**Background**

Glaziers still carry heavy panes by hand or wait for a crane. A glazing contractor that owns, runs and repairs its own machines wants a walk-behind glazing robot with vacuum cups. One operator should fetch a pane, raise it and set it, indoors or out.

**Goals**

- Handle 350 kg close to the machine, and at least 140 kg with the pane's face 0.8 m ahead of the base's foremost point.
- Raise the centre of an upright 350 kg pane to 2.3 m.
- Tilt the pane through 160 degrees and turn it fully in its own plane.
- Make fine moves of 250 mm up and 80 mm sideways.
- Accept a pane gripped 50 mm off centre.
- Drive at 5 km/h without a pane and climb a 10% ramp.
- Set 30 panes on one charge, and recharge overnight from a 230 V, 16 A socket.

**Constraints**

- In travel order it must fit a goods hoist 1.2 m wide and 2.1 m deep.
- Mass up to 650 kg, lifted between floors on a single crane hook.
- One failed vacuum pump or hose must not drop the pane.
- Its front must take a 5 kN pull from a strap, to free it from soft ground.
- It works in rain and dust from -10 to 40 °C, without exhaust or a trailing cable.
- The owner's mechanic must be able to replace worn parts with hand tools.
- 150 machines a year, at a build cost below €15,000.
- The maker is a mid-sized equipment builder with machining, fabrication, plastics and coating. It buys castings, forgings, mouldings, extrusions, drives, fluid power and electronics from regular suppliers.

The designer's answer:

**What tips it**

The pane hangs ahead of the front wheels, so stability sets the layout. I put the drive axle at the front and the heaviest units behind it. With the boom level and drawn in, the cup lips are 686 mm ahead of the axle: 1,019 from boom pivot to tilt pin, plus 567 to the lips, less 900 from axle to pivot. A pane of 350 kg therefore tips with 240 kg m. I want that below 80% of what holds the machine down, so I need about 300 kg m.

Nine steel plates of 12 kg, centred 1.13 m behind the axle, give about 122 kg m. The two 29 kg batteries give 44. The rest comes from the chassis and equipment. Lead batteries suit the cost aim, and here their weight is useful. Steel near the axle holds nothing down, so the deck is 5 mm thick and the spine has slots.

**Reaching out without more ballast**

A boom of fixed length that reaches 0.8 m ahead of the base would carry every pane 1.10 m from the axle when level. At 350 kg and 80%, that needs 483 kg m, or some 160 kg more ballast, and the machine would pass 650 kg. A telescope with a stroke of 500 mm carries heavy panes close and lighter ones far out.

The inner boom is a 60 x 100 x 6 tube, fixed in the heel. An 80 x 120 x 5 tube slides over it on shimmed acetal pads. At full stroke the middles of the nose and mouth pads are still 217 mm apart. A limiter reads lift pressure, boom length, boom angle and slope. It allows 350 kg drawn in and 163 kg at full reach.

**Five powered moves from one pump**

Lift, telescope, tilt, fine lift and side shift use hydraulic cylinders on one 800 W pack. Five electric actuators would each need a motor, brake and drive. At 160 bar and 2.5 l/min the oil takes 670 W. Double holding valves lock every cylinder both ways.

The 50 mm lift cylinder pushes with 31.4 kN. With the boom level its lever is 0.33 m, which gives 10.3 kN m against about 6.9 for pane and boom. At the lowest angle, -21 degrees, the lever is 0.226 m: 7.1 kN m against about 6.6 with the pane upright. That is the tightest point of the lift, and leaning the pane forward with the fine lift up adds about 0.3.

The fine lift pulls 15 kN against 4 kN of weight and up to 4.4 kN of friction in its shoes. The side shift pulls 4.6 kN; on a 5 degree side slope the pane and frame ask for under 0.4 kN plus friction.

**Tilting through half a turn**

A cylinder pinned straight to the tower has dead centres 180 degrees apart. Over 160 degrees its lever at the ends is only 0.17 of the crank. To get the 62 mm that I need there, the crank would be 360 mm long and the stroke 700 mm, which doesn't fit under a boom of about a metre.

Instead, a 60/30 cylinder of 350 stroke pushes a knuckle pin that hangs on two curved rockers. Two links run from it to the tower. This gives 180 degrees, with a lever of 67 mm at both ends. The hardest case is drawing a pane back from 30 degrees past overhead with the fine lift fully up. The cylinder pulls 33.9 kN, so 2.3 kN m stand against about 2.1. A pane gripped 50 mm off centre, toward its top, takes up nearly all the rest.

**Holding and turning the pane**

Four 270 mm cups sit on an H-frame. Two vacuum circuits each feed two cups that stand crosswise, so the pane stays balanced on either pair. The hub is a rotary union with three O-rings, so the frame turns endlessly without winding up hoses. Rotation is by hand, with a notch every 45 degrees. A motor would add cost to a move that an operator makes easily once the pane is near its balance. Gripped 50 mm off centre, a heavy pane can swing at someone once the index pin is out, so before release the hub needs a self-locking worm gear, good for well over 172 N m and turned by a crank behind the frame.

Uprights and cup holders slide on square tubes and are set by star knobs. Each stud ends in a 7 mm dog that stands in a seat in the tube, so the hold doesn't rest on friction. Half the pane, 1.72 kN, puts 45 MPa of shear in a crossbar dog. The pane's twist also presses on it with 10 kN, or 260 MPa, where class 8.8 yields at 640.

**Wheels, steering and side support**

A bought 24 V, 900 W transaxle drives four 4.00-8 tyres. At 450 degrees a second a tyre of 208 mm radius runs 5.9 km/h. The peak of 140 N m a side gives 1.35 kN at the ground. A 10% ramp asks for about 0.66 kN from a 560 kg machine, which is above the rated 0.5 kN, so it is short-time duty.

Two close-set rear wheels steer through a tiller with a pallet-truck head. Friction washers hold the tiller where it is set. Stabiliser arms swing out, and their rollers stand about 9 mm above the floor, 750 mm from the middle. If the wheels on one side drop into a hole, a roller takes about 2.4 kN.

**Made in batches of 150 a year**

Castings and forgings need tooling for each shape, which 150 sets a year repay slowly. So the structure is S355 plate, laser-cut and welded, with sawn tube and turned bosses. Pin holes are reamed in line after welding. Most of the structure is powder coated; the cup frame and the pins are zinc plated.

The hood is 3 mm ASA, vacuum-formed over one tool, with draft on its sides. Pins are 42CrMo4, 25 mm thick, in PTFE-lined bushes that need no grease. One diameter keeps the kinds of bush few. I buy cylinders, valves, pumps, cups, batteries, wheels and all electrics but the logic board.

**Hoses and cables**

Ten hoses cross the boom pivot. Two serve the telescope cylinder; the other eight run in an energy chain with a bend radius of 60 mm. Its bend moves half as far as the boom. Hoses for the head then pass through clips inside the left rocker, or through two eyes outside the right one. Battery, fuse, isolator and contactor feed the drives. The stop button cuts traction and oil but leaves the vacuum on.

**Assembly and service**

The chassis is welded first. Axle, steering and lift cylinder follow, then pumps, batteries, rear box, ballast, hood and wheels. Boom and head are built on a bench and pinned on, and the cup frame follows. The hoses and cables under the covers go in before these close.

For service, four screws free the hood, and it comes off forward with the boom raised. Each keyed pin comes out after one screw and washer, but at the lift cylinder's foot a battery has to come out first. Shims take up wear in the pads. Each ballast plate has a hand hole.

**Check against the brief**

- Payload: 350 kg drawn in and 163 kg at full reach, by the estimated hold-down of 303 kg m, before the added cups and their ballast; to be tested on a tipping rig. That is with the pane upright. Leant 27 degrees forward with the fine lift up, 350 kg is 753 mm ahead of the axle and tips with 264 kg m, 87% of the hold-down, so the new ballast has to bring that below 80% too.
- Reach: met, 0.88 m ahead of the towing lugs.
- Height: met; the hub reaches 2.59 m at full stroke. At 2.3 m a 350 kg pane is only 0.43 m ahead of the axle.
- Full turn, fine moves of 300 and 100 mm: met.
- Tilt: missed past overhead at 350 kg, though the linkage gives 180 degrees. There, 350 kg gripped 50 mm off centre leaves almost no pull in hand, and none with the added cups, so a stronger cylinder has to be fitted and tested.
- Off-centre pane: missed while a heavy pane is turned, for which the hub needs its worm gear. Held still, the pane puts 172 N m on the index pin. It touches its notch along a line, which will bed in; to be tested.
- Speed: met, 5.9 km/h. Ramp: met by calculation, for short climbs.
- Thirty panes: at two minutes of pumping each, at 50 A, 1.2 of 2.28 kWh. Driving and the vacuum pumps come on top and have to be added up; to be tested.
- Recharge: 95 Ah at 12 A takes 8 hours before the final phase; to be tested.
- Hoist: met, 1.06 m wide and 1.89 m long with the boom lowered and drawn in, the cups upright and the crossbar level.
- Mass: 511 kg specified. My sum by piece is nearer 560, so it must be weighed. Both are under 650, but without the added cups, the worm gear and the ballast for them, which have to be added up before release.
- Single hook: to be tested. The 1 t ring on the boom stands close to plumb over the centre of gravity when the boom is drawn in and lowered. The chassis then hangs from the boom and pulls on the lift cylinder, so its holding valve locks the rod side too.
- Strap pull: met. 5 kN on one lug gives about 19 MPa beside its eye. The lug's middle is 9 mm outside that of the chassis rail, which bends the bumper to about 31 MPa.
- One failed vacuum circuit: missed for a heavy upright pane. Two cups at 0.8 bar press with 5.4 kN. At a friction of 0.5 they hold 277 kg, and less on wet glass. All four give a factor of 1.6, below the 2 usual for vacuum lifters. Before release, each circuit alone must hold twice the pane, which takes six such cups (700 / 138 = 5.1) or fewer larger ones, and wet glass, to be tested, may ask for more. Their weight and that of the hub's gear hang ahead of the axle, so ballast, lift cylinder and tilt cylinder have to be worked out again.
- Rain, dust, cold and heat: to be tested.
- No exhaust or trailing cable: met, all drives run on the two batteries.
- Repair with hand tools: met for mouth and side pads, pins, cups and hoses. The nose pads come out only once the outer boom is drawn off, which needs a hoist. Pressed bushes need a press or a puller. So the machine needs a wheeled stand, on which head and outer boom roll off by hand, and a screw puller; neither is drawn yet.
- Cost: not costed; the sum against €15,000 is still to be made before release. Cut plate, lead batteries, hand rotation and bought units serve it.

The lift at its lowest angle and the tilt past overhead have under 10% in hand before the added cups, so both need load tests with cold oil once their cylinders are worked out again. None of these changes is in the model yet: it still has four cups, a hub turned by hand with only an index pin, and the first ballast, lift cylinder and tilt cylinder.

design.py (build123d, millimetres) builds the pieces and their assembly, and ends with product, the parts list, where each made piece names the folder of its shop programs. Its other words: bodies: what moves as one, the first standing still; joins: how the copies of a body hold; joints: a tree, each at 0 in the pose drawn; stops: copies that meet at the end of a range; loops: pins that close a linkage; rolls: how it runs on the floor; springs: their two ends; cables: drawn only; order: each copy with the way it comes from, and how far; show: about six seconds of the product at work; along: threaded on before the wire is fixed; carries: the load of its use; yearly: how many are made in a year; spec: the ratings, loads, sizes and flows of such a product; drives: what moves each axis; tools: tool points with their payload. Part 1 of 5:

FILE: design.py
"""Walk-behind glazing robot for panes to 350 kg: lift, telescope, tilt, fine lift and side shift by oil, rotation by hand."""
import functools
import itertools
import math
from collections import namedtuple

from build123d import *

# x to the machine's left, y to its rear, z up; the origin lies on the floor under the drive axle.

# ---- Common sizes
PLATE = 10                                    # most welded plates
LIGHT_PLATE = 6
LUG = 8
SHEET = 3
PIN, PIN_PLAY, END_PLAY = 25, 0.05, 0.2       # every pivot; its end washers stand END_PLAY clear of the plates
BUSH_OD, BUSH_LONG, BUSH_GRIP = 28, 25, 0.04  # wrapped, PTFE-lined bushes that need no grease, oversize for seats H7
KEY, KEY_LONG, KEY_SEAT, KEY_WAY = 4, 8, 2.5, 1.8   # DIN 6885 B: a key under one washer keeps a pin from turning in its plates
BOSS_OD, BOSS_HOLE, BOSS_CUT = 44, 44.2, 44.5   # the boss, its laser-cut hole, its drilled hole
WASHER_T, SMALL_WASHER, LARGE_WASHER, WASHER_SINK = 6, 34, 46, 18
END_THREAD, END_DEPTH = 8, 18                 # the tapped ends of the pins
STOP_PIN, FORK_GAP = 12, 42                   # the stabilisers' stops; their forks and the tiller's
SHOULDER, SHOULDER_LONG = 12, 60              # shoulder screws ISO 7379
PLAIN_WASHER, BOLT_HOLE = (13, 24, 2.5), 8.2   # ISO 7089 M12; close holes for the M8 cross bolts
BALLAST_WASHER, MOUTH_WASHER = (17, 50, 3), (5.3, 10, 1)   # ISO 7093 M16, ISO 7089 M5
TAP_DRILL = {3: 2.5, 5: 4.2, 6: 5, 8: 6.8, 10: 8.5, 12: 10.2, 16: 14}
CLEAR = {3: 3.4, 5: 5.5, 6: 6.6, 8: 9, 10: 11, 12: 13, 16: 17}
HEXAGON = {6: (10, 4, 5.2), 8: (13, 5.3, 6.8), 10: (16, 6.4, 8.4), 12: (18, 7.5, 10.8), 16: (24, 10, 14.8)}  # flats, head, nut
TUBE_CORNER, BOOM_CORNER = 6, 10              # outer radii of the hollow sections
PORT, PORT_DRILL, PORT_DEPTH = 10, 9, 11      # vacuum ports, M10x1; their fittings are set with thread sealant
RIVET_HOLE, RIVET_HEAD, RIVET_LONG, RIVET_THREAD = 7, 0.6, 9.8, 5.5   # blind rivet nuts M5, as set
CLINCH_HOLE = 8.7                             # self-clinching nuts M6

# ---- Drive axle and wheels
AXLE_Z, TYRE_W, RIM_D, BEAD_D, RIM_W = 208, 102, 234, 202, 76   # tyre 4.00-8 on an 8 inch rim
TREAD_BLOCKS = 40
INNER_WHEEL_X, OUTER_WHEEL_X, DISC_T = 256, 362, 4
HUB_FACE = INNER_WHEEL_X - DISC_T / 2
BOLT_CIRCLE, WHEEL_HOLES, WHEEL_BOLT_LONG = 100, 4, 130
RIM_BORE, SPIGOT_D, SPIGOT_LONG = 32, 31.8, 8   # each wheel is centred on a spigot
SPACER_OD, SPACER_BORE = 125, 22
SPACER_VOID, VOID_CIRCLE = 32, 82             # lightening holes between the bolts, closed by the wheels' discs
AXLE_TUBE, HALF_SHAFT = 55, 35
SADDLE_X, SADDLE_PITCH, SADDLE_RISE = 160, 60, 37   # the transaxle's saddles
MOTOR_AT = (20, 122)                          # the traction motor, from the axle

# ---- Chassis
DECK_Z, DECK_T = AXLE_Z + SADDLE_RISE, 5      # the front is kept light: only what lies well behind the drive axle holds the pane up
FLOOR = DECK_Z + DECK_T
NOSE_Y, WAIST_Y, BULKHEAD_Y, BULKHEAD_T = -225, 225, 1020, 20
BACK_Y = BULKHEAD_Y + BULKHEAD_T
NOSE_HALF, DECK_HALF = 184, 236
MOTOR_WAY = (-135, -190, 125, 100)            # the deck's window
BUMPER_W, BUMPER_Z, BUMPER_H, TOW_X = 590, 167, 95, 196
POST_IN, POST_FRONT, POST_REAR = 44, 855, 950
POST_OUT = POST_IN + PLATE
SPINE_Y, SPINE_TOP = 130, 360                 # the post's cheeks run forward as a spine
SPINE_SLOT, SLOT_AT, SLOT_PITCH, SLOTS = (105, 50), (360, 302), 140, 3   # lighten it along its middle, clear of the lift cylinder's foot
FRONT_WEB, REAR_WEB = (880, 400, 1010), (936, 380, 1080)   # y of the back face, bottom, top
TRAY_Y, TRAY_LONG = 360, 340
PIVOT = (900, 1190)
LIFT_FOOT, REAMER_WAY = (675, 315), 27        # its bore is reamed through a notch in the skirt
LASHING_RING = (895, 1005)                    # straps pull down from it in transport; the machine is lifted by the ring on the boom
PENDANT_AT, PENDANT_SLOPE, PENDANT_SIZE = (985, 1040), 33, (130, 200, 40)

# ---- Hood: its lines as (half width, y, z), from the nose back
HOOD_WALL, HOOD_HALF, HOOD_END, HOOD_TOP, HOOD_DRAFT, HOOD_TAPER = 3, 245.5, BULKHEAD_Y - 2, 816, 1, 18
HOOD_HEM = ((WAIST_Y, 264), (HOOD_END, 332))
CREASE_HALF, CREASE_Z, CROWN_HALF = 240, 632, 135
HOOD_CREASE = [(226, -229, 190), (226, -225, 262), (230, -205, 328), (236, -155, 390), (240, -80, 434), (242, 0, 449), (242, 70, 460), (242, 170, 500),
               (241, 326, 556), (240, 486, 600), (240, 640, 626), *[(CREASE_HALF, y, CREASE_Z) for y in (740, 840, 1000, 1600)]]
HOOD_LEDGE = [(198, -231, 190), (198, -227, 263), (196, -207, 330), (194, -157, 392), (192, -81, 437), (196, 0, 458), (204, 70, 484), (207, 170, 532),
              (204, 326, 592), (201, 486, 642), (200, 640, 677), (201, 740, 688), (203, 840, 691), (205, 1000, 693), (205, 1600, 693)]
HOOD_CROWN = [(176, -234, 190), (176, -230, 265), (170, -213, 336), (160, -152, 408), (146, -20, 496), (134, 142, 584), (122, 300, 657), (112, 462, 719),
              (110, 628, 769), (116, 740, 792), (128, 880, 809), (CROWN_HALF, 1020, HOOD_TOP), (CROWN_HALF, 1200, HOOD_TOP), (CROWN_HALF, 1600, HOOD_TOP)]
HOOD_TROUGH = [(-250, 34, 0), (-205, 36, 0), (-120, 46, 20), (100, 60, 38), (300, 68, 48), (440, 72, 50), (540, 72, 0), (1700, 72, 0)]  # y, half width, depth
HOOD_FAN, HOOD_ANGLES, HOOD_SECTIONS = (700, -250), (27.5, 128), 50   # sections fan out from this line
HOOD_BLENDS = (9, 6, 10, 7, 7)                # at crease, ledge, crown, and the trough's lip and floor
ARCH_R = AXLE_Z + 10
HOOD_SCREWS = ((265, 280), (995, 343))
HOOD_SLOT = ((62, 545), (62, 760), (112, 790), (112, HOOD_END + 30), (-78, HOOD_END + 30), (-78, 760), (-62, 730), (-62, 545))
HOOD_WINDOW, ROUTER_R = (800, 655, 975, 785), 12   # over the gauge panel, on the right
PANEL_DEPTH, PANEL_SIZE = 24, (235, 175)
POCKET, POCKET_FLOOR, POCKET_RISE, POCKET_SLOPE = (36, 6, 228, 168), 14, 14, 26   # round the window: its floor's corners and height over the panel, and its sides
GAUGES, ISOLATOR = ((85, 52), (85, 122)), (165, 87)
GAUGE_D, GAUGE_CIRCLE, ISOLATOR_D, ISOLATOR_PITCH = 50, 58, 40, 58
KEY_CONTACT = (0, -12, -55)                   # the top of the socket of the isolator's auxiliary contact

# ---- Rear box and ballast
BOX_END, BOX_BOTTOM, BOX_TOP, BOX_SLOPE, BOX_FLANGE, BOX_HALF = 1235, 270, 595, 13, 65, 242
COVER_T, COVER_R = 2, 8
COVER_SCREWS = ((1085, 572), (1085, 305))
FRAME_SCREWS = [(x, z) for x in (-218, 218) for z in (360, 560)]
BALLASTS, BALLAST_T, BALLAST_Z, BALLAST_RODS, BALLAST_ROD = 9, 20, 601, ((-140, 670), (140, 670)), 230
HAND_HOLE = (120, 35, 750)                    # width, height, z
LID_EAVE, LID_SEAL, LID_SQUEEZE = 1, (6, 6), 1.5

# ---- Equipment under the covers: places and screw holes
FOOT_T = 4
BATTERY, BATTERY_AT, PLUS_POST = (169, 307, 215), (151, 755), (-55, -115)
STRAP_W, STRAP_T, STRAP_FOOT, STRAP_PAD = 40, 2, 28, 3
STRAP_HOLE = BATTERY[1] / 2 + 19
PACK_AT, PACK_HOLES = (146, 395), [(x, y) for x in (-72, 72) for y in (-20, 20)]
CIRCUIT_X = (-103, -190)                      # the two vacuum circuits stand side by side
PUMP_Y, PUMP_HOLES = 310, [(0, -68), (0, 68)]
TANK_Y, TANK_HOLES, TANK_PORT = 440, [(-33, -33), (33, 33)], 134
MANIFOLD_Y, MANIFOLD_HOLES = 525, [(-32, 0), (32, 0)]
VALVES_Y, VALVE_HOLES = 390, [(x, y) for x in (-25, 25) for y in (-126, 126)]
SENSOR_Y, SENSOR_HOLES = 220, [(-28, 0), (28, 0)]
HORN_AT = (-150, 978)
CONTROLLER_AT, CONTROLLER_HOLES = (115, 510), [(-72, 0), (72, 0)]
CHARGER_AT, CHARGER_HOLES = (110, 385), [(-82, 0), (82, 0)]
CONTACTOR_AT, FUSE_AT, SMALL_HOLES = (-75, 375), (-160, 375), [(-30, 0), (30, 0)]
BOARD_AT, BOARD_SIZE, BOARD_T, STANDOFF = (-115, 505), (160, 110), 1.6, 10
BOARD_HOLES = [(x, y) for x in (-75, 0, 75) for y in (-50, 50)]
PLUG_ROW = 40   # two rows of coded headers, Phoenix MSTB 5.08
PLUGS = {**{name: (x, PLUG_ROW) for name, x in (("valves", -40), ("pack", 2), ("pump 1", 17), ("pump 2", 32), ("contactor", 47), ("traction", 62))},
         **{name: (x, -PLUG_ROW) for name, x in (("lean", -61), ("manifold 1", -37.5), ("manifold 2", -14), ("sensors", 9.5), ("pendant", 38), ("supply", 62))}, "horn": (-66, 0.5)}
CABLE_WAY, TRIM_WALL, TRIM_LIP = (-5, 482, 44, 156), 1.5, 2.5   # through the box's front wall, with its edge trim
INLET_AT, INLET_CUT, INLET_HOLES, INLET_T = (160, 130), 32.5, [(0, -26), (0, 26)], 3   # in the box's floor, beside the tyre's track
EARTH_AT, EARTH_T = (220, 130), 0.8
DRAIN_D, DRAINS = 4, [(-220, 8), (220, 8)]

# ---- Steering
STEER_Y = 980
REAR_R, REAR_W, REAR_HUB, REAR_X = 110, 60, 64, 107
FORK_IN, FORK_TOP, FORK_LONG, FORK_R = 140, 240, 130, 15
BEARING, CUP_GRIP = (30, 55, 17), 0.05        # taper roller bearing 32006, seats P7
LOWER_BEARING_Z, UPPER_BEARING_Z = 280, 350
HOUSING_OD, HOUSING_Z, COLLAR_D = 70, 243, 40
STEM_TOP, STEM_TAIL_Z, CROSS_BOLT_Z = 430, 384, 412
COLUMN_OD, COLUMN_WALL, COLUMN_Z, COLUMN_WAY, COLUMN_WAY_Z = 35, 5, 388, 16, 550
AXLE_SPACER = (32, 3)                         # diameter, wall
GUIDE_Z, GUIDE_D = 800, 45
ARM_Z, ARM_T, ARM_HALF, ARM_LONG = 832, 12, 35, 240
_reach = math.hypot(POST_OUT, STEER_Y - POST_REAR)
STEER_LOCK = round(math.degrees(math.acos(ARM_HALF / _reach) + math.atan2(STEER_Y - POST_REAR, POST_OUT)), 1)   # the arm meets the post
TILLER_Y, TILLER_HINGE, TILLER_TUBE, TILLER_Z, TILLER_TOP, TILLER_FOLD = 1100, (1113, 900), (40, 60, 3), 935, 1215, 70
TILLER_FOOT, TILLER_CHEEK_T, TILLER_BUSH = (30, 50), 12, 14   # the cheeks stand on the arm this far from the hinge
FRICTION_WASHER = (15, 48, (FORK_GAP - TILLER_TUBE[0]) / 2)   # bore, outside, thickness: between each cheek and its lug
DISC_SPRING, DISC_SPRING_FREE, DISC_SPRING_SET = (12.2, 25, 1.5), 2.05, 1.7   # DIN 2093 A 25: bore, outside, thickness; its height free, and as the tiller's lock nut draws it up
HEAD_Z, HEAD_BOLT_Z, GRIP_LEAN = 1177, 1197, -6

# ---- Stabilisers: the pivot leans, so that the roller comes down as the arm swings out
STAB_AT, STAB_LEAN, STAB_KINK, STAB_SWING = (288, 275, 203), 14, 8, 90   # stowed, the rollers lie beside the skirts, not tucked under them
STAB_TUBE, STAB_TAIL, STAB_ROOT, STAB_LONG, STAB_LOCK, LOCK_PIN = 40, 22, 190, 275, 55, 10
STAB_SECTION = (STAB_TUBE, 3, TUBE_CORNER)
JAW_FRONT, JAW_REACH = -42, 74
STAB_STOPS = ((-(STAB_TUBE + STOP_PIN) / 2, 58), (58, -(STAB_TUBE + STOP_PIN) / 2))
ROLLER_D, ROLLER_W, CAP_T = 74, 30, 6

# ---- Boom: s along it from the pivot, h above its line
BOOM_DROOP, BOOM_LOW, BOOM_HIGH = 17, -21, 48
TUBE_H = 20
INNER_TUBE, INNER_FROM, INNER_TO = (60, 100, 6), -45, 965
OUTER_TUBE, OUTER_FROM, OUTER_TO, MOUTH_SLANT = (80, 120, 5), 140, 975, 18
HEEL_T = 12
HEEL_HALF, NOSE_OUT = INNER_TUBE[0] / 2 + HEEL_T, OUTER_TUBE[0] / 2 + LUG
LIFT_EYE, TELE_BASE, TELE_EYE, TILT_BASE = (310, -178), (130, 114), (846, 114), (236, -90)
ROCKER_TOP, TILT_PIVOT = (920, 80), (1019, -15)   # the rockers hang a little forward, to keep the tilt's lever long
PAD_T, PAD_SIZE, PAD_PITCH, NOSE_PAD_S, MOUTH_PAD_S = 4, (80, 36), 50, 922, 205
BRIDGE_S, BRIDGE_H, BRIDGE_LONG, STAY_FOOT, STAY_FOOT_H = 336, 145, 80, 30, 36   # a bridge on two stays carries the lifting ring
LIFTING_RING_S = 324                          # within 15 of plumb over the centre of gravity, with the boom drawn in and at its droop, and the cups upright
KEEPER, KEEPER_SCREWS = (-48, 56, 52), [(48, -14), (48, 14)]   # frame round a mouth pad: from, to, width
SHIM = 0.8                                    # under pads and shoes, changed to suit the tubes and rails
SIDE_PAD_S, SIDE_PAD_SIZE = 280, (184, 74)    # it ends clear of the nose pads when the boom is right out
SIDE_SCREWS = [(s, h) for s in (-84, -28, 28, 84) for h in (-27, 27)]
CHAIN_X, CHAIN_W, CHAIN_H, CHAIN_R, CHAIN_TURN, CHAIN_PLAY = 140, 100, 28, 60, 36, 3   # a link turns so many degrees against the next, one way only
CHAIN_PITCH, CHAIN_LEAF, CHAIN_PIN, CHAIN_BAR_WIDE = 2 * CHAIN_R * math.sin(math.radians(CHAIN_TURN / 2)), 2.5, 8, 12
UPPER_LINKS, BEND_LINKS, ROLLING_LINKS, END_LINKS = 20, 180 // CHAIN_TURN, 12, 2   # the bend rolls through 7 links as the boom goes out
CHAIN_BEND = UPPER_LINKS * CHAIN_PITCH
CHAIN_END = CHAIN_BEND - (ROLLING_LINKS + END_LINKS - BEND_LINKS) * CHAIN_PITCH
COVER_HOLES, CHAIN_FOOT_S, CHAIN_SHEET, CHAIN_BAR, COVER_BAR_T = (7.5 * CHAIN_PITCH, 11.5 * CHAIN_PITCH), CHAIN_END + CHAIN_PITCH / 2, 4, 6, 15
REEL_AT, REEL_HOLES, REEL_FOOT, REEL_WIRE = (84, 13), [(-21, 21), (21, -21)], 5, (34, 20)   # the boom sensor, under the chain's cover
CLIPS, CLIP_SCREW, CLIP_TAB, CLIP_HIGH = ((835, 22), (960, 30)), 19, 3, 13   # hold the fine lift's hoses inside the left rocker
TOWER_CLIP, LOOP_FOOT, LOOP_RISE = (125, 120), (115, -10), 30   # (f, u): a third clip, inside the left tower side; the foot of the hoses' service loop, and its slope
BOOM_EYE, TOWER_EYE, EYE_OFF, EYE_HOLE, EYE_T = (640, 0), (52, -12), 62, 40, 4   # lead the other hoses outside the right rocker

# ---- Tilt linkage and tower: f forward of the tilt pin, u above it
ROCKER_LONG, ROCKER_BOW, ROCKER_W, ROCKER_T, LINK_LONG, EYE_R = 235, 68, 48, 20, 140, 24
LINK_IN, LINK_T, TOWER_IN = 49.5, 12, 62
TOWER_OUT, ROCKER_OUT = TOWER_IN + PLATE, TOWER_IN + ROCKER_T
KNUCKLE_END = 20
TOWER_PIN = (104, -107)                       # set a little high, so that the linkage stays clear of its dead centres
TOWER_BACK, TOWER_FRONT, TOWER_FOOT, TOWER_TOP, TOP_T = 108, 166, -195, 655, 12
RAIL_IN, RAIL_FOOT = 32, -160
RAM_F, FINE_STROKE = 120, 300                 # the hook plate passes 6 clear of the barrel

# ---- Carriage, side shift and rotation
HUB_U = -17
CARRIAGE_HALF, CARRIAGE_H, CARRIAGE_T, HOOK_HALF, WEB_HALF, WEB_T = 85, 280, 15, 48, 18, 20
WEB_F = TOWER_FRONT + (PLATE - WEB_T) / 2
SHOE_LONG, SHOE_PLAY, SHOE_U, SHOE_SCREW_X, SHOE_PITCH, SHOE_SINK = 60, 0.5, 108, 25, 36, 11.2
RAM_LUG_U, RAM_LUG_T = -135, 15
BAR_F, BAR_U, SLEEVE_OD, SHIFT = 235, 108, 50, 50
SLEEVE_LONG = 2 * (CARRIAGE_HALF - SHIFT)
SHIFT_RAM_U, SHIFT_NOSE, SHIFT_LUG_X, SHIFT_LUG_T = 54, 24, 5, 25
SLIDE_F, SLIDE_T = BAR_F + SLEEVE_OD / 2, 15
SPINDLE_F = SLIDE_F + SLIDE_T
FLANGE_D, FLANGE_T, FLANGE_CIRCLE, FLANGE_SCREWS, PILOT_D, NECK_D, NECK_LONG = 106, 12, 86, 4, 50, 62, 32
SPINDLE_D, HUB_BORE, HUB_OD, HUB_LONG, HUB_FLAT = 40, 40.1, 80, 116, 31
HUB_BUSH = (44, 26, 53, 2)                    # seat, length, flange, wall
HUB_F = SPINDLE_F + NECK_LONG + HUB_BUSH[3]
RING_Z, PORT_Z, RING_GROOVE, DUCT_X = (30, 54, 78), (42, 66), (35.2, 4.15), (-10, 10)   # the hub is the rotary union of both vacuum circuits
CHANNEL, CROSS_DUCT, PILOT_LONG, HUB_BOLT_DEPTH, HUB_FLAT_LONG = (35, 6), 5, 4, 24, 62
PORT_WAY, PORT_RELIEF = 6, (42, 7, 20)        # the ports open in grooves (diameter, width, flank angle), so that the O-rings pass unhurt
DISC_D, NOTCHES, PLUNGER_PIN, PLUNGER_THREAD, PLUNGER_TRAVEL = 160, 8, 10, 26, 8
PLUNGER_F, PLUNGER_U = HUB_F + LUG / 2, DISC_D / 2 + 0.5 + PLUNGER_THREAD

# ---- Cup frame
CROSSBAR, CROSSBAR_LONG, CROSSBAR_Z = (50, 5, 6), 1050, 54    # side, wall, corner radius; the pane's twist pries it against each stud with 10 kN, which sets the wall
BAR_SLEEVE, BAR_SLEEVE_LONG = (60, 4, 8), 80
DRAIN_X = 55
UPRIGHT, UPRIGHT_LONG, UPRIGHT_X = (35, 3, 5), 1220, 210
HOLDER, HOLDER_LONG, CUP_U = (45, 4, 8), 66, 217
FRAME_F = HUB_F + CROSSBAR_Z
UPRIGHT_F = FRAME_F + (BAR_SLEEVE[0] + UPRIGHT[0]) / 2
END_STOP, INNER_STOP_X, STOP_HEAD = 27, 150, 10
KNOB_BOSS, KNOB_BOSS_LONG, KNOB_BOSS_OFF, KNOB_STUD = 16, 14, 2.5, 25
DOG_D, DOG_LONG, SEAT_D, SEAT_PITCH = 7, 2.5, 7.5, 40   # each stud ends in a short dog point as ISO 4028, which stands in one of a row of seats along its sleeve's travel
CROSSBAR_ROW, CROSSBAR_SEAT_DEEP = range(7), 2          # pitches outward from UPRIGHT_X; the floors are 3 thick
UPRIGHT_ROW, UPRIGHT_SEAT_DEEP = range(-3, 9), 1.5
GUIDE_OD, GUIDE_LONG, STEM_D, TAIL_D, GUIDE_STEP = 30, 90, 22, 16, 20
CUP_X = UPRIGHT_X - (HOLDER[0] + GUIDE_OD) / 2
CUP_D, CUP_DEEP, CUP_F, CUP_GIVE, SPRING_LONG = 270, 50, 567, 12, 40
GUIDE_F = UPRIGHT_F - GUIDE_LONG / 2
STEM_TAIL, STEM_NOSE, RELIEF, STEM_FRONT, STEM_COLLAR = 20, 22, (13.8, 3), 25, 6
STEM_FLATS, FLATS_Z, FLATS_LONG, CUP_THREAD = 22, 120, 12, 22
CUP_SEAL = (16.7, 24, 1.5)                    # bonded seal M16
SPRING_OD, SPRING_WIRE = 21, 2

# ---- Cylinders
Ram = namedtuple("Ram", "bore rod tube closed stroke front base_eye rod_eye")   # front: from the base pin to the gland's face
LIFT_RAM = Ram(50, 30, 60, 595, 400, 550, 2 * POST_IN - 2, INNER_TUBE[0] - 2)
TELE_RAM = Ram(40, 25, 50, TELE_EYE[0] - TELE_BASE[0], 500, 640, INNER_TUBE[0] - 2, OUTER_TUBE[0] - 2)
TILT_RAM = Ram(60, 30, 70, 510, 350, 475, OUTER_TUBE[0] - 2, 2 * LINK_IN - 1)
FINE_RAM = Ram(40, 20, 50, TOWER_TOP - HUB_U - RAM_LUG_U - RAM_LUG_T - FINE_STROKE, FINE_STROKE, 410, 0, 0)
SHIFT_RAM = Ram(25, 16, 35, 0, 2 * SHIFT, 150, 0, 0)
RAM_BASE, PISTON, SHIFT_PISTON = 35, 35, 20

# ---- Middle lines of the folded sheets
TRAY_LINE = [(PENDANT_SIZE[1] - 30, -SHEET / 2), (-SHEET / 2, -SHEET / 2), (-SHEET / 2, 28)]
_x, _y = BOX_HALF - SHEET / 2, BACK_Y + SHEET / 2
BOX_WALL_LINE = [(-_x, BACK_Y + BOX_FLANGE), (-_x, _y), (_x, _y), (_x, BACK_Y + BOX_FLANGE)]
_x, _y = BOX_HALF + RIVET_HEAD + COVER_T / 2, BOX_END - COVER_T / 2
BOX_COVER_LINE = [(-_x, BACK_Y + 4), (-_x, _y), (_x, _y), (_x, BACK_Y + 4)]
_y, _z = BATTERY[1] / 2 + 0.4 + STRAP_T / 2, STRAP_T / 2
STRAP_LINE = [(-_y - STRAP_FOOT, _z), (-_y, _z), (-_y, BATTERY[2] + 0.8 * STRAP_PAD + _z), (_y, BATTERY[2] + 0.8 * STRAP_PAD + _z), (_y, _z), (_y + STRAP_FOOT, _z)]
_x, _z = FORK_IN + PLATE / 2, FORK_TOP - PLATE / 2
FORK_LINE = [(-_x, REAR_R - 40), (-_x, _z), (_x, _z), (_x, REAR_R - 40)]
_x = CHAIN_X + CHAIN_W / 2 + 4 + CHAIN_SHEET / 2
CHAIN_COVER_LINE = [(60, CHAIN_SHEET / 2), (_x, CHAIN_SHEET / 2), (_x, -22)]


# ======================================================================== Places
def side(y=0, z=0):
    """X to the rear, Y up, Z to the left."""
    return Plane.YZ.location * Pos(y, z)


def across(y, x=0, z=0):
    """X to the left, Y up, Z forward."""
    return Plane.XZ.location * Pos(x, z, -y)


def pair(place, inner, thick):
    """Two plates, `inner` from the middle."""
    return [place * Pos(0, 0, inner), place * Pos(0, 0, -inner - thick)]


def ends(place, half):
    """Both ends of a pin, Z outward."""
    return [place * Pos(0, 0, half), place * Rot(180, 0, 0) * Pos(0, 0, half)]


def on(places, points, z=0):
    return [place * Pos(x, y, z) for place in places for x, y in points]


def ring(diameter, count, start=0):
    return [(diameter / 2 * math.cos(a := math.radians(start + 360 * k / count)), diameter / 2 * math.sin(a)) for k in range(count)]


def heading(a, b):
    return math.degrees(math.atan2(b[1] - a[1], b[0] - a[0]))


def aimed(frame, a, b):
    """At a, with X toward b."""
    return frame * Pos(*a) * Rot(0, 0, heading(a, b))


def turned(origin, point, angle):
    c, s = math.cos(math.radians(angle)), math.sin(math.radians(angle))
    return origin[0] + point[0] * c - point[1] * s, origin[1] + point[0] * s + point[1] * c


def linkage(tilt):
    """Knuckle and tower pin in the boom's plane."""
    pin = turned(TILT_PIVOT, TOWER_PIN, BOOM_DROOP - tilt)
    span = math.dist(ROCKER_TOP, pin)
    spread = math.degrees(math.acos((ROCKER_LONG ** 2 + span ** 2 - LINK_LONG ** 2) / (2 * ROCKER_LONG * span)))
    return turned(ROCKER_TOP, (ROCKER_LONG, 0), heading(ROCKER_TOP, pin) - spread), pin


def tilt_length(tilt):
    """Of the tilt cylinder, between its pins."""
    return math.dist(TILT_BASE, linkage(tilt)[0])


def tilt_at(long):
    back, down = -60, 130
    for _ in range(30):
        back, down = ((back + down) / 2, down) if tilt_length((back + down) / 2) > long else (back, (back + down) / 2)
    return back


def lift_eye(slope):
    ahead, up = turned((0, 0), LIFT_EYE, slope)
    return PIVOT[0] - ahead, PIVOT[1] + up


def apex(tube):
    """From a square tube's axis to its corner."""
    return tube[0] / math.sqrt(2) - tube[2] * (math.sqrt(2) - 1)


BOOM = Plane((0, *PIVOT), x_dir=(0, -1, 0), z_dir=(-1, 0, 0)).location * Rot(0, 0, -BOOM_DROOP)   # X along the boom, Y up, Z to the right
BOOM_TUBE = BOOM * Pos(0, TUBE_H) * Rot(0, 90, 0)
BOOM_FLAT = BOOM * Rot(-90, 0, 0) * Rot(0, 0, 90)   # X to the left, Y to the rear, Z up
TOWER = BOOM * Pos(*TILT_PIVOT) * Rot(0, 0, BOOM_DROOP)
TOWER_Y, TOWER_Z = TOWER.position.Y, TOWER.position.Z
KNUCKLE, LINK_PIN = linkage(0)
ROCKER, LINK = aimed(BOOM, ROCKER_TOP, KNUCKLE), aimed(BOOM, KNUCKLE, LINK_PIN)
LIFT = aimed(side(), LIFT_FOOT, lift_eye(-BOOM_DROOP))
TELE, TILT = BOOM * Pos(*TELE_BASE), aimed(BOOM, TILT_BASE, KNUCKLE)
LIFT_OUT = math.dist(LIFT_FOOT, lift_eye(-BOOM_DROOP)) - LIFT_RAM.closed
TILT_OUT = tilt_length(0) - TILT_RAM.closed
TILT_BACK, TILT_DOWN = round(tilt_at(TILT_RAM.closed + TILT_RAM.stroke), 2), round(tilt_at(TILT_RAM.closed), 2)   # the ends of the stroke stop the tilt
SIDES, CORNERS = (1, -1), ((1, 1), (1, -1), (-1, 1), (-1, -1))   # left first, upper first


def head(f, x=0, u=0):
    """On the head, from the hub's axis: X to the left, Y up, Z forward."""
    return across(TOWER_Y - f, x, TOWER_Z + HUB_U + u)


def level(f, u, x=0):
    """On the head, from the hub's axis, with the world's directions."""
    return Pos(x, TOWER_Y - f, TOWER_Z + HUB_U + u)


def outward(way):
    """Z to the left (1) or the right (-1), X back or forward."""
    return Rot(0, 0, 90 * way) * Rot(90, 0, 0)


def boom_face(s, turn, off):
    """On a face of the boom tubes (0 top, 90 and 270 sides, 180 bottom): X along the boom, Z out of the face."""
    return BOOM * Pos(s, TUBE_H) * Rot(turn - 90, 0, 0) * Pos(0, 0, off)


def bulkhead(x, z, off=SHEET):
    """On the rear box's front wall: X to the right, Y up, Z to the rear."""
    return across(BACK_Y + off, x, z) * Rot(0, 180, 0)


def stabiliser(way):
    return Pos(way * STAB_AT[0], *STAB_AT[1:]) * Rot(0, way * STAB_LEAN, 0) * Rot(STAB_KINK, 0, 0)


def stab_tube(way):
    return stabiliser(way) * Pos(0, STAB_ROOT) * Rot(-90 - STAB_KINK, 0, 0)


def stab_plate(way, z):
    return stabiliser(way) * (Pos(0, 0, z) if way > 0 else Pos(0, 0, z + LUG) * Rot(0, 180, 0))


WHEEL_AXES = [Pos(0, 0, AXLE_Z) * outward(way) for way in SIDES]
REAR_AXLE = side(STEER_Y, REAR_R)
PANEL_SLOPE = math.degrees(math.atan2(HOOD_TOP - CREASE_Z, CREASE_HALF - CROWN_HALF))
PANEL = Pos(-CREASE_HALF, BULKHEAD_Y, CREASE_Z) * Rot(0, 0, -90) * Rot(PANEL_SLOPE, 0, 0) * Pos(0, 20, -PANEL_DEPTH)
PENDANT = Pos(-POST_OUT - PENDANT_SIZE[0] / 2 - 8, *PENDANT_AT) * Rot(0, 0, 180) * Rot(PENDANT_SLOPE, 0, 0)
CHAIN = BOOM * Pos(0, 0, -CHAIN_X)
CHAIN_TOP, CHAIN_UNDER = CHAIN_R + CHAIN_H / 2, TUBE_H - OUTER_TUBE[1] / 2 - LIGHT_PLATE
CHAIN_PINS = [*[turned((CHAIN_BEND, 0), (0, CHAIN_R), -CHAIN_TURN * k) for k in range(BEND_LINKS)],
              *[(CHAIN_BEND - k * CHAIN_PITCH, -CHAIN_R) for k in range(ROLLING_LINKS + END_LINKS - BEND_LINKS + 1)]]   # from the bend to the moving end
CHAIN_LINKS = [aimed(CHAIN, *CHAIN_PINS[k:k + 2]) for k in range(ROLLING_LINKS)]
BOX_FLOOR = Pos(0, BACK_Y + 2 * SHEET, BOX_BOTTOM) * Rot(BOX_SLOPE, 0, 0) * Pos(0, 0, -SHEET)
BAR_SLEEVES = [level(FRAME_F, 0, way * UPRIGHT_X) * Rot(0, 90, 0) * Rot(0, 0, 90) for way in SIDES]
HOLDERS = [level(UPRIGHT_F, up * CUP_U, way * UPRIGHT_X) * Rot(0, 0, -90 if way > 0 else 180) for way, up in CORNERS]
CORNER = Rot(0, 0, 45) * Rot(0, 90, 0)        # Z out through the corner that carries the knob
KNOB_AXES = [*[p * CORNER * Pos(0, 0, apex(CROSSBAR)) for p in BAR_SLEEVES], *[p * CORNER * Pos(0, 0, apex(UPRIGHT)) for p in HOLDERS]]
STEMS = [head(GUIDE_F, way * CUP_X, up * CUP_U) for way, up in CORNERS]
CROSSBARS = [level(FRAME_F, 0) * Rot(0, 90 * way, 0) for way in SIDES]
UPRIGHTS = [level(UPRIGHT_F, 0, way * UPRIGHT_X) * Rot(0, 90 - 90 * way, 0) for way in SIDES]
UPRIGHT_SEATS = [Pos(0, 0, z) * Rot(0, 0, -90) * CORNER * Pos(0, 0, apex(UPRIGHT))
                 for z in sorted(up * (CUP_U + k * SEAT_PITCH) for up in SIDES for k in UPRIGHT_ROW)]   # in the front outer corner
CROSSBAR_SEATS = [Pos(0, 0, UPRIGHT_X + k * SEAT_PITCH) * Rot(0, 0, turn) * CORNER * Pos(0, 0, apex(CROSSBAR))
                  for turn in (0, 90) for k in CROSSBAR_ROW]   # in both rear corners, so that one half serves left and right
SHOES = [level(WEB_F, up * SHOE_U) * Rot(0, 90 - 90 * way, 0) for way, up in CORNERS]
SHIFT_BARS = [TOWER * Pos(BAR_F, HUB_U + up * BAR_U) for up in SIDES]
SHIFT_AXIS = level(BAR_F, SHIFT_RAM_U)
FINE_AXIS = level(RAM_F, TOWER_TOP - HUB_U) * Rot(0, 90, 0)
PLUNGER = level(PLUNGER_F, PLUNGER_U)
HUB_PORTS = [head(HUB_F + z) * Rot(-90 * up, 0, 0) * Pos(0, 0, HUB_OD / 2) for up in SIDES for z in PORT_Z]
BATTERIES = [Pos(way * BATTERY_AT[0], BATTERY_AT[1], FLOOR) * Rot(0, 0, 90 - 90 * way) for way in SIDES]   # plus in front on the left, behind on the right
HORN = Pos(*HORN_AT, FLOOR)
PACK, VALVES, SENSOR = Pos(*PACK_AT, FLOOR), Pos(0, VALVES_Y, SPINE_TOP + LIGHT_PLATE), Pos(0, SENSOR_Y, SPINE_TOP + LIGHT_PLATE)
PUMPS, TANKS, MANIFOLDS = ([Pos(x, y, FLOOR) for x in CIRCUIT_X] for y in (PUMP_Y, TANK_Y, MANIFOLD_Y))
CONTROLLER, CHARGER, CONTACTOR, FUSE = (bulkhead(*at) for at in (CONTROLLER_AT, CHARGER_AT, CONTACTOR_AT, FUSE_AT))
BOARD = bulkhead(*BOARD_AT, SHEET + STANDOFF)
INLET, EARTH = BOX_FLOOR * Pos(*INLET_AT) * Rot(180, 0, 0), BOX_FLOOR * Pos(*EARTH_AT, SHEET)
BOOM_SENSOR = BOOM * Pos(*REEL_AT, -HEEL_HALF) * Rot(180, 0, 0)
HOSE_CLIPS = [*[BOOM * Pos(*at, -NOSE_OUT) * Rot(180, 0, 0) for at in CLIPS], TOWER * Pos(*TOWER_CLIP, -TOWER_IN) * Rot(0, 0, -90)]
HOSE_EYES = [BOOM * Pos(*BOOM_EYE, OUTER_TUBE[0] / 2 + EYE_OFF) * Rot(0, 90, 0), TOWER * Pos(*TOWER_EYE, TOWER_OUT + EYE_OFF) * Rot(0, 90, 0)]   # X to the foot, Z forward
NOSE_PADS = [boom_face(NOSE_PAD_S, turn, INNER_TUBE[turn % 180 == 0] / 2) for turn in (0, 90, 180, 270)]
MOUTH_PADS = [boom_face(MOUTH_PAD_S, turn, OUTER_TUBE[1] / 2 - OUTER_TUBE[2] - SHIM - PAD_T) for turn in (0, 180)]
SIDE_PADS = [boom_face(SIDE_PAD_S, turn, OUTER_TUBE[0] / 2 - OUTER_TUBE[2] - SHIM - PAD_T) for turn in (90, 270)]
PAD_HOLES = [(-PAD_PITCH / 2, 0), (PAD_PITCH / 2, 0)]
DECK_UNITS = [*on([PACK], PACK_HOLES, FOOT_T), *on(PUMPS, PUMP_HOLES, FOOT_T), *on(TANKS, TANK_HOLES, FOOT_T), *on(MANIFOLDS, MANIFOLD_HOLES, FOOT_T)]
HORN_SCREWS = {"horn": on([HORN], SMALL_HOLES, FOOT_T)}
STRAP_FEET = on(BATTERIES, [(0, -STRAP_HOLE), (0, STRAP_HOLE)], STRAP_T)
TRAY_UNITS = [*on([VALVES], VALVE_HOLES, FOOT_T), *on([SENSOR], SENSOR_HOLES, FOOT_T)]
WALL_UNITS = [*on([CONTROLLER], CONTROLLER_HOLES, FOOT_T), *on([CHARGER], CHARGER_HOLES, FOOT_T), *on([CONTACTOR, FUSE], SMALL_HOLES, FOOT_T)]
SADDLE_HOLES = [(x * SADDLE_X, y * SADDLE_PITCH / 2) for x, y in CORNERS]
SHOE_HOLES = [(way * SHOE_SCREW_X, up * SHOE_U + k * SHOE_PITCH / 2) for way, up in CORNERS for k in SIDES]
HOOD_SCREW_X = HOOD_HALF - 0.1

# Places of small parts, by the job they do; the copies are numbered in this order.
SMALL_WASHERS = {
    "lift foot": ends(side(*LIFT_FOOT), POST_OUT + END_PLAY), "lift eye": ends(BOOM * Pos(*LIFT_EYE), HEEL_HALF + END_PLAY),
    "tele base": ends(TELE, HEEL_HALF + END_PLAY), "tele eye": ends(BOOM * Pos(*TELE_EYE), NOSE_OUT + END_PLAY),
    "tilt base": ends(BOOM * Pos(*TILT_BASE), NOSE_OUT + END_PLAY), "rear axle": ends(REAR_AXLE, FORK_IN + PLATE + END_PLAY),
    "left roller": [stab_tube(1) * Pos(0, 0, STAB_LONG + CAP_T + ROLLER_W + 1)], "right roller": [stab_tube(-1) * Pos(0, 0, STAB_LONG + CAP_T + ROLLER_W + 1)]}
LARGE_WASHERS = {
    "pivot": ends(side(*PIVOT), POST_OUT + END_PLAY), "tilt pin": ends(TOWER, TOWER_OUT + END_PLAY),
    "rocker top": ends(ROCKER, ROCKER_OUT + END_PLAY), "knuckle": ends(LINK, ROCKER_OUT),
    "right link": ends(TOWER * Pos(*TOWER_PIN), TOWER_IN + BUSH_LONG + END_PLAY)[:1], "left link": ends(TOWER * Pos(*TOWER_PIN), TOWER_IN + BUSH_LONG + END_PLAY)[1:],
    "shift bars": [end for bar in SHIFT_BARS for end in ends(bar, CARRIAGE_HALF + PLATE + END_PLAY)]}
PIN_KEYS = {job: [(SMALL_WASHERS | LARGE_WASHERS)[job][0] * Pos(PIN / 2 - KEY_SEAT + KEY / 2, 0, -END_PLAY)]
            for job in ("lift foot", "lift eye", "tele base", "tele eye", "tilt base", "pivot", "tilt pin")}
PIN_SCREWS = {job: [p * Pos(0, 0, WASHER_T) for p in places] for job, places in (SMALL_WASHERS | LARGE_WASHERS).items()}
BUSHES = {
    "heel": ends(BOOM, HEEL_HALF + 1 - BUSH_LONG), "nose": ends(TOWER, TOWER_IN - 1 - BUSH_LONG), "tower": ends(TOWER * Pos(*TOWER_PIN), TOWER_IN),
    "slide": [end for bar in SHIFT_BARS for end in ends(bar, SLEEVE_LONG / 2 - BUSH_LONG)]}
SHORT_BUSHES = {"rockers": ends(ROCKER, TOWER_IN)}
LINK_BUSHES = {"right link eye": ends(LINK, LINK_IN)[:1], "left link eye": ends(LINK, LINK_IN)[1:]}
TILLER_BUSHES = {"tiller cheeks": ends(side(*TILLER_HINGE), TILLER_TUBE[0] / 2 - TILLER_CHEEK_T)}
FRICTION_WASHERS = {"tiller cheeks": ends(side(*TILLER_HINGE), TILLER_TUBE[0] / 2)}
CAP_SCREWS = {
    "deck": DECK_UNITS, "tray": TRAY_UNITS, "straps": STRAP_FEET, "box": [bulkhead(x, z) for x, z in FRAME_SCREWS],
    "upper chain": [BOOM_FLAT * Pos(CHAIN_X, -s, CHAIN_TOP + CHAIN_SHEET) * Pos(x, 0) for s in COVER_HOLES for x in (-25, 25)]}
LONG_SCREWS = {"wall": WALL_UNITS, "chain end": [BOOM_FLAT * Pos(CHAIN_X + x, -CHAIN_FOOT_S, CHAIN_UNDER + LIGHT_PLATE) for x in (-25, 25)]}
CLINCH_NUTS = {"wall nuts": [place * Pos(0, 0, -FOOT_T - SHEET) * Rot(180, 0, 0) for place in WALL_UNITS]}
BAR_STOPS = {job: [head(FRAME_F + CROSSBAR[0] / 2, way * x) * Rot(0, 0, 90) for way in SIDES] for job, x in (("inner stops", INNER_STOP_X), ("outer stops", CROSSBAR_LONG / 2 - END_STOP))}
UPRIGHT_STOPS = {job: [head(UPRIGHT_F - UPRIGHT[0] / 2, way * UPRIGHT_X, up * (UPRIGHT_LONG / 2 - END_STOP)) * Rot(180, 0, 0) for up in SIDES]
                 for job, way in (("left stops", 1), ("right stops", -1))}
RIVET_NUTS = {"cover nuts": [end for at in COVER_SCREWS for end in ends(side(*at), BOX_HALF)],
              "isolator nuts": on([PANEL * Pos(*ISOLATOR)], [(0, -ISOLATOR_PITCH / 2), (0, ISOLATOR_PITCH / 2)])}
BUTTON_SCREWS = {
    "hood": [end for at in HOOD_SCREWS for end in ends(side(*at), HOOD_SCREW_X)], "boom sensor": on([BOOM_SENSOR], REEL_HOLES, REEL_FOOT),
    **{job: on(RIVET_NUTS[f"{job} nuts"], [(0, 0)], RIVET_HEAD + COVER_T) for job in ("cover", "isolator")}}
INLET_SCREWS = {"inlet": on([INLET], INLET_HOLES, INLET_T)}
PAN_SCREWS = {"board": on([BOARD], BOARD_HOLES, BOARD_T), "gauges": on(on([PANEL], GAUGES), ring(GAUGE_CIRCLE, 3, 60), 2)}
PAD_SCREWS = {"sides": on(SIDE_PADS, SIDE_SCREWS, PAD_T + SHIM + OUTER_TUBE[2] + LUG)}
MOUTH_WASHERS = {"mouth": on(MOUTH_PADS, KEEPER_SCREWS, PAD_T + SHIM + OUTER_TUBE[2])}
SHORT_SCREWS = {"mouth": on(MOUTH_WASHERS["mouth"], [(0, 0)], MOUTH_WASHER[2]), "clips": on(HOSE_CLIPS[:-1], [(0, CLIP_SCREW)], CLIP_TAB),
                "tower clip": on(HOSE_CLIPS[-1:], [(0, CLIP_SCREW)], CLIP_TAB)}
NOSE_SCREWS = {"nose pads": on(NOSE_PADS, PAD_HOLES, SHIM + PAD_T - 0.5)}
SHOE_SCREWS = {"shoes": on([head(WEB_F + WEB_T + CARRIAGE_T)], SHOE_HOLES)}
SADDLE_BOLTS = {"saddles": on([Pos(0, 0, FLOOR)], SADDLE_HOLES)}
SPINDLE_SCREWS = {"spindle": on([head(SPINDLE_F + FLANGE_T)], ring(FLANGE_CIRCLE, FLANGE_SCREWS, 45))}
WHEEL_WASHERS = {job: on([axis], ring(BOLT_CIRCLE, WHEEL_HOLES), OUTER_WHEEL_X + DISC_T / 2) for job, axis in zip(("left wheels", "right wheels"), WHEEL_AXES)}
WHEEL_BOLTS = {job: on(places, [(0, 0)], PLAIN_WASHER[2]) for job, places in WHEEL_WASHERS.items()}
FORK_AXES = {"tiller": [side(*TILLER_HINGE)], "left stabiliser": [stabiliser(1)], "right stabiliser": [stabiliser(-1)]}
FORK_WASHERS = {job: [p * Pos(0, 0, FORK_GAP / 2 + LUG)] for job, (p,) in FORK_AXES.items() if job != "tiller"}
DISC_SPRINGS = ends(side(*TILLER_HINGE) * Pos(0, 0, FORK_GAP / 2 + LUG + DISC_SPRING_SET), 0)   # rim to rim under the screw's head, they draw the tiller's lugs onto its friction washers
PLAIN_WASHERS = FORK_WASHERS | WHEEL_WASHERS
BALLAST_WASHERS = {"ballast": [bulkhead(x, z, BALLASTS * BALLAST_T) for x, z in BALLAST_RODS]}
SHOULDER_SCREWS = {"tiller": [DISC_SPRINGS[0] * Pos(0, 0, DISC_SPRING_SET)]} | {job: [p * Pos(0, 0, PLAIN_WASHER[2])] for job, (p,) in FORK_WASHERS.items()}
M10_NUTS = {job: ends(p, FORK_GAP / 2 + LUG)[1:] for job, (p,) in FORK_AXES.items()} | {"shift": [SHIFT_AXIS * outward(1) * Pos(0, 0, CARRIAGE_HALF + PLATE)]}
M16_NUTS = {"ballast": on(BALLAST_WASHERS["ballast"], [(0, 0)], BALLAST_WASHER[2]), "tower top": [level(RAM_F, TOWER_TOP + TOP_T - HUB_U)],
            "carriage": [level(RAM_F, RAM_LUG_U) * Rot(180, 0, 0)]}
CROSS_BOLTS = {"column": [side(STEER_Y, CROSS_BOLT_Z) * Pos(0, 0, COLUMN_OD / 2)], "head": [side(TILLER_Y, HEAD_BOLT_Z) * Pos(0, 0, 25)]}
M8_NUTS = {"column": ends(side(STEER_Y, CROSS_BOLT_Z), COLUMN_OD / 2)[1:], "head": ends(side(TILLER_Y, HEAD_BOLT_Z), 25)[1:]}
HOSE_TAILS = {"hub": HUB_PORTS, "ducts": [head(SPINDLE_F - PILOT_LONG, x) * Rot(180, 0, 0) for x in DUCT_X]}
ELBOWS = [stem * Pos(0, 0, -STEM_TAIL) * Rot(180, 0, 0) * Rot(0, 0, turn) for stem, turn in zip(STEMS, (-60, 90, 90, 90))]


def every(table):
    return [place for places in table.values() for place in places]


# ======================================================================== Sketches and features that many pieces share
UP = (Align.CENTER, Align.CENTER, Align.MIN)
DOWN = (Align.CENTER, Align.CENTER, Align.MAX)


def outline(*corners):
    """A polygon; a third number rounds that corner."""
    with BuildSketch() as sketch:
        area = sum(a[0] * b[1] - b[0] * a[1] for a, b in zip(corners, corners[1:] + corners[:1]))
        Polygon(*[c[:2] for c in corners[::1 if area > 0 else -1]], align=None)
        for x, y, *radius in corners:
            if radius and radius[0]:
                fillet(sketch.vertices().sort_by_distance((x, y, 0))[0], radius[0])
    return sketch.sketch


def mirrored(*half):
    """A polygon from its corners on the side of +x."""
    return outline(*half, *[(-c[0], *c[1:]) for c in reversed(half)])


def pad(size, radius=4):
    return mirrored((size[0] / 2, -size[1] / 2, radius), (size[0] / 2, size[1] / 2, radius))


def wrapped(*circles):
    """The outline of a band laid anticlockwise round circles (x, y, radius); a negative radius is a hollow."""
    runs = []
    for a, b in zip(circles, circles[1:] + circles[:1]):
        way = heading(a, b) - math.degrees(math.asin((b[2] - a[2]) / math.dist(a[:2], b[:2])))
        runs.append((turned(a, (0, -a[2]), way), turned(b, (0, -b[2]), way), way))
    with BuildSketch() as sketch:
        with BuildLine():
            for (start, end, way), following, circle in zip(runs, runs[1:] + runs[:1], circles[1:] + circles[:1]):
                Line(start, end)
                if circle[2]:
                    TangentArc(end, following[0], tangent=turned((0, 0), (1, 0), way))
        make_face()
    return sketch.sketch


def profile(*corners):
    """A half section (radius, z) to revolve about Z."""
    return Plane.XZ * outline(*corners)

def tube_section(wide, high, wall, radius):
    with BuildSketch() as sketch:
        RectangleRounded(wide, high, radius)
        RectangleRounded(wide - 2 * wall, high - 2 * wall, radius - wall, mode=Mode.SUBTRACT)
    return sketch.sketch


def square_section(tube):
    return tube_section(tube[0], *tube)


def folded(points, thick, radius):
    """The section of a sheet bent at right angles along its middle line `points`."""
    ways = [heading(a, b) for a, b in zip(points, points[1:])]
    faces = []
    for hand in SIDES:
        face = [turned(points[0], (0, hand * thick / 2), ways[0])]
        for point, before, after in zip(points[1:], ways, ways[1:]):
            left = math.copysign(1, math.sin(math.radians(after - before)))
            face.append((*turned(point, (-hand * left * thick / 2, hand * thick / 2), before), radius if hand == left else radius + thick))
        faces.append([*face, turned(points[-1], (0, hand * thick / 2), ways[-1])])
    return outline(*faces[0], *reversed(faces[1]))


def bores(diameter, points):
    """Circles to extrude through a plate."""
    with BuildSketch() as sketch:
        with Locations(*points):
            Circle(diameter / 2)
    return sketch.sketch


def keyed(*points):
    """Pin holes, each with a keyway toward +x."""
    with BuildSketch() as sketch:
        with Locations(*points):
            Circle(PIN / 2)
            Rectangle(PIN / 2 + KEY_WAY, KEY, align=(Align.MIN, Align.CENTER))
    return sketch.sketch


def plate(shape, thick, *holes):
    """A laser-cut plate; each of `holes` is (diameter, points) or a sketch."""
    with BuildPart() as part:
        extrude(shape, amount=thick)
        for hole in holes:
            extrude(bores(*hole) if isinstance(hole, tuple) else hole, amount=thick, mode=Mode.SUBTRACT)
    return part.part


def tapped(thread, depth):
    """A blind tapped hole from z = 0 down, with the tap drill's run-out."""
    core, deep = TAP_DRILL[thread] / 2, depth + thread * 0.75
    with BuildPart() as hole:
        revolve(profile((0, 0), (thread / 2, 0), (thread / 2, -depth), (core, -depth), (core, -deep), (0, -deep - 0.6 * core)), Axis.Z)
    return hole.part


def flat_points(places, base=Location()):
    return [tuple((base.inverse() * place).position)[:2] for place in places]


def hem(y):
    """Height of the hood's lower edge."""
    (y0, z0), (y1, z1) = HOOD_HEM
    return z0 + (z1 - z0) * (y - y0) / (y1 - y0)


# ======================================================================== Chassis
def make_deck():
    """Floor of the chassis, with the window that the traction motor comes up through"""
    shape = mirrored((NOSE_HALF, NOSE_Y), (NOSE_HALF, WAIST_Y), (DECK_HALF, WAIST_Y), (DECK_HALF, BACK_Y))
    x0, y0, x1, y1 = MOTOR_WAY
    window = outline((x0, y0, 15), (x1, y0, 15), (x1, y1, 15), (x0, y1, 15))
    return plate(shape, DECK_T, window, (CLEAR[8], SADDLE_HOLES), (HOUSING_OD + 0.4, [(0, STEER_Y)]), (6, flat_points(DECK_UNITS + HORN_SCREWS["horn"] + STRAP_FEET)))


def make_nose_rail():
    """Carries the bumper and closes the wheel arch; notched for the axle tube"""
    notch = AXLE_TUBE / 2 + 4.5
    return plate(outline((NOSE_Y, 175), (-notch, 175), (-notch, AXLE_Z + notch, 20), (notch, AXLE_Z + notch, 20), (notch, 175), (WAIST_Y, 175), (WAIST_Y, 330, 10),
                         (-130, 330, 40), (NOSE_Y, FLOOR)), LIGHT_PLATE)


def make_skirt():
    shape = outline((WAIST_Y, 170, 5), (400, 182, 200), (830, 215, 200), (BACK_Y, DECK_Z), (BACK_Y, hem(BACK_Y) + 25), (WAIST_Y, hem(WAIST_Y) + 30, 5))
    notch = wrapped((*LIFT_FOOT, REAMER_WAY / 2), (LIFT_FOOT[0], LIFT_FOOT[1] + 50, REAMER_WAY / 2))
    return plate(shape, LIGHT_PLATE, notch, (5, HOOD_SCREWS))


def make_waist_plate():
    """Ties the nose rails to the skirts under the deck"""
    return plate(mirrored((DECK_HALF, 175), (DECK_HALF, DECK_Z)), LIGHT_PLATE)


def make_cross_plate():
    """Ties the spine to the nose rails"""
    return plate(mirrored((NOSE_HALF, FLOOR), (NOSE_HALF, 325), (POST_OUT + 20, SPINE_TOP, 20)), LIGHT_PLATE)


def make_bumper():
    return plate(mirrored((BUMPER_W / 2, 0, 8), (BUMPER_W / 2, BUMPER_H, 8)), PLATE)


def make_towing_lug():
    with BuildSketch() as eye:
        with Locations((-42, 0)):
            SlotOverall(32, 22, rotation=90)
    return plate(outline((0, -44), (0, 44), (-68, 20, 16), (-68, -20, 16)), PLATE, eye.sketch)


def make_post_cheek():
    """The post and, under the hood, the spine that takes the lift cylinder's foot."""
    shape = wrapped((SPINE_Y, FLOOR, 0), (BULKHEAD_Y, FLOOR, 0), (BULKHEAD_Y, 330, 0), (POST_REAR + 30, 360, -30), (POST_REAR, 1100, 0), (*PIVOT, 42),
                    (POST_FRONT, 1100, 0), (POST_FRONT - 100, SPINE_TOP + 100, -100), (SPINE_Y, SPINE_TOP, 0))
    with BuildSketch() as slots:
        with Locations(SLOT_AT):
            with GridLocations(SLOT_PITCH, 0, SLOTS, 1):
                SlotOverall(*SPINE_SLOT)
    return plate(shape, PLATE, keyed(PIVOT, LIFT_FOOT), slots.sketch)


def post_web(web):
    return plate(mirrored((POST_IN, web[1]), (POST_IN, web[2])), LIGHT_PLATE)


def make_front_web():
    return post_web(FRONT_WEB)


def make_rear_web():
    return post_web(REAR_WEB)


def make_valve_tray():
    """Caps the spine and carries the valve block and the lean sensor"""
    return plate(mirrored((POST_IN + 5, TRAY_Y - TRAY_LONG / 2, 3), (POST_IN + 5, TRAY_Y + TRAY_LONG / 2, 3)), LIGHT_PLATE, (6, flat_points(TRAY_UNITS)))


def make_bulkhead():
    shape = mirrored((DECK_HALF, FLOOR), (DECK_HALF, hem(BACK_Y) + 26), (CREASE_HALF + 4, hem(BACK_Y) + 26), (CREASE_HALF, CREASE_Z, 40), (CROWN_HALF, HOOD_TOP, 30))
    windows = mirrored((202, 345, 15), (202, 565, 15)), mirrored((80, 630, 15), (80, 730, 15))
    return plate(shape, BULKHEAD_T, *windows, (6, FRAME_SCREWS), (16, BALLAST_RODS))


def make_column_guide():
    """Ties the post to the bulkhead and steadies the steering column"""
    return plate(mirrored((POST_IN, REAR_WEB[0]), (POST_IN, BULKHEAD_Y)), PLATE, (GUIDE_D + 0.2, [(0, STEER_Y)]))


def make_chain_bar():
    """The hoses are tied to it where they enter the chain; the ties are left out"""
    return plate(outline((POST_OUT, 0), (CHAIN_X + CHAIN_W / 2, 0, 5), (CHAIN_X + CHAIN_W / 2, 40, 5), (POST_OUT, 40)), LIGHT_PLATE)


def make_pendant_tray():
    with BuildPart() as tray:
        extrude(Plane.YZ * folded(TRAY_LINE, SHEET, SHEET), amount=PENDANT_SIZE[0] / 2 + 8, both=True)
    return tray.part
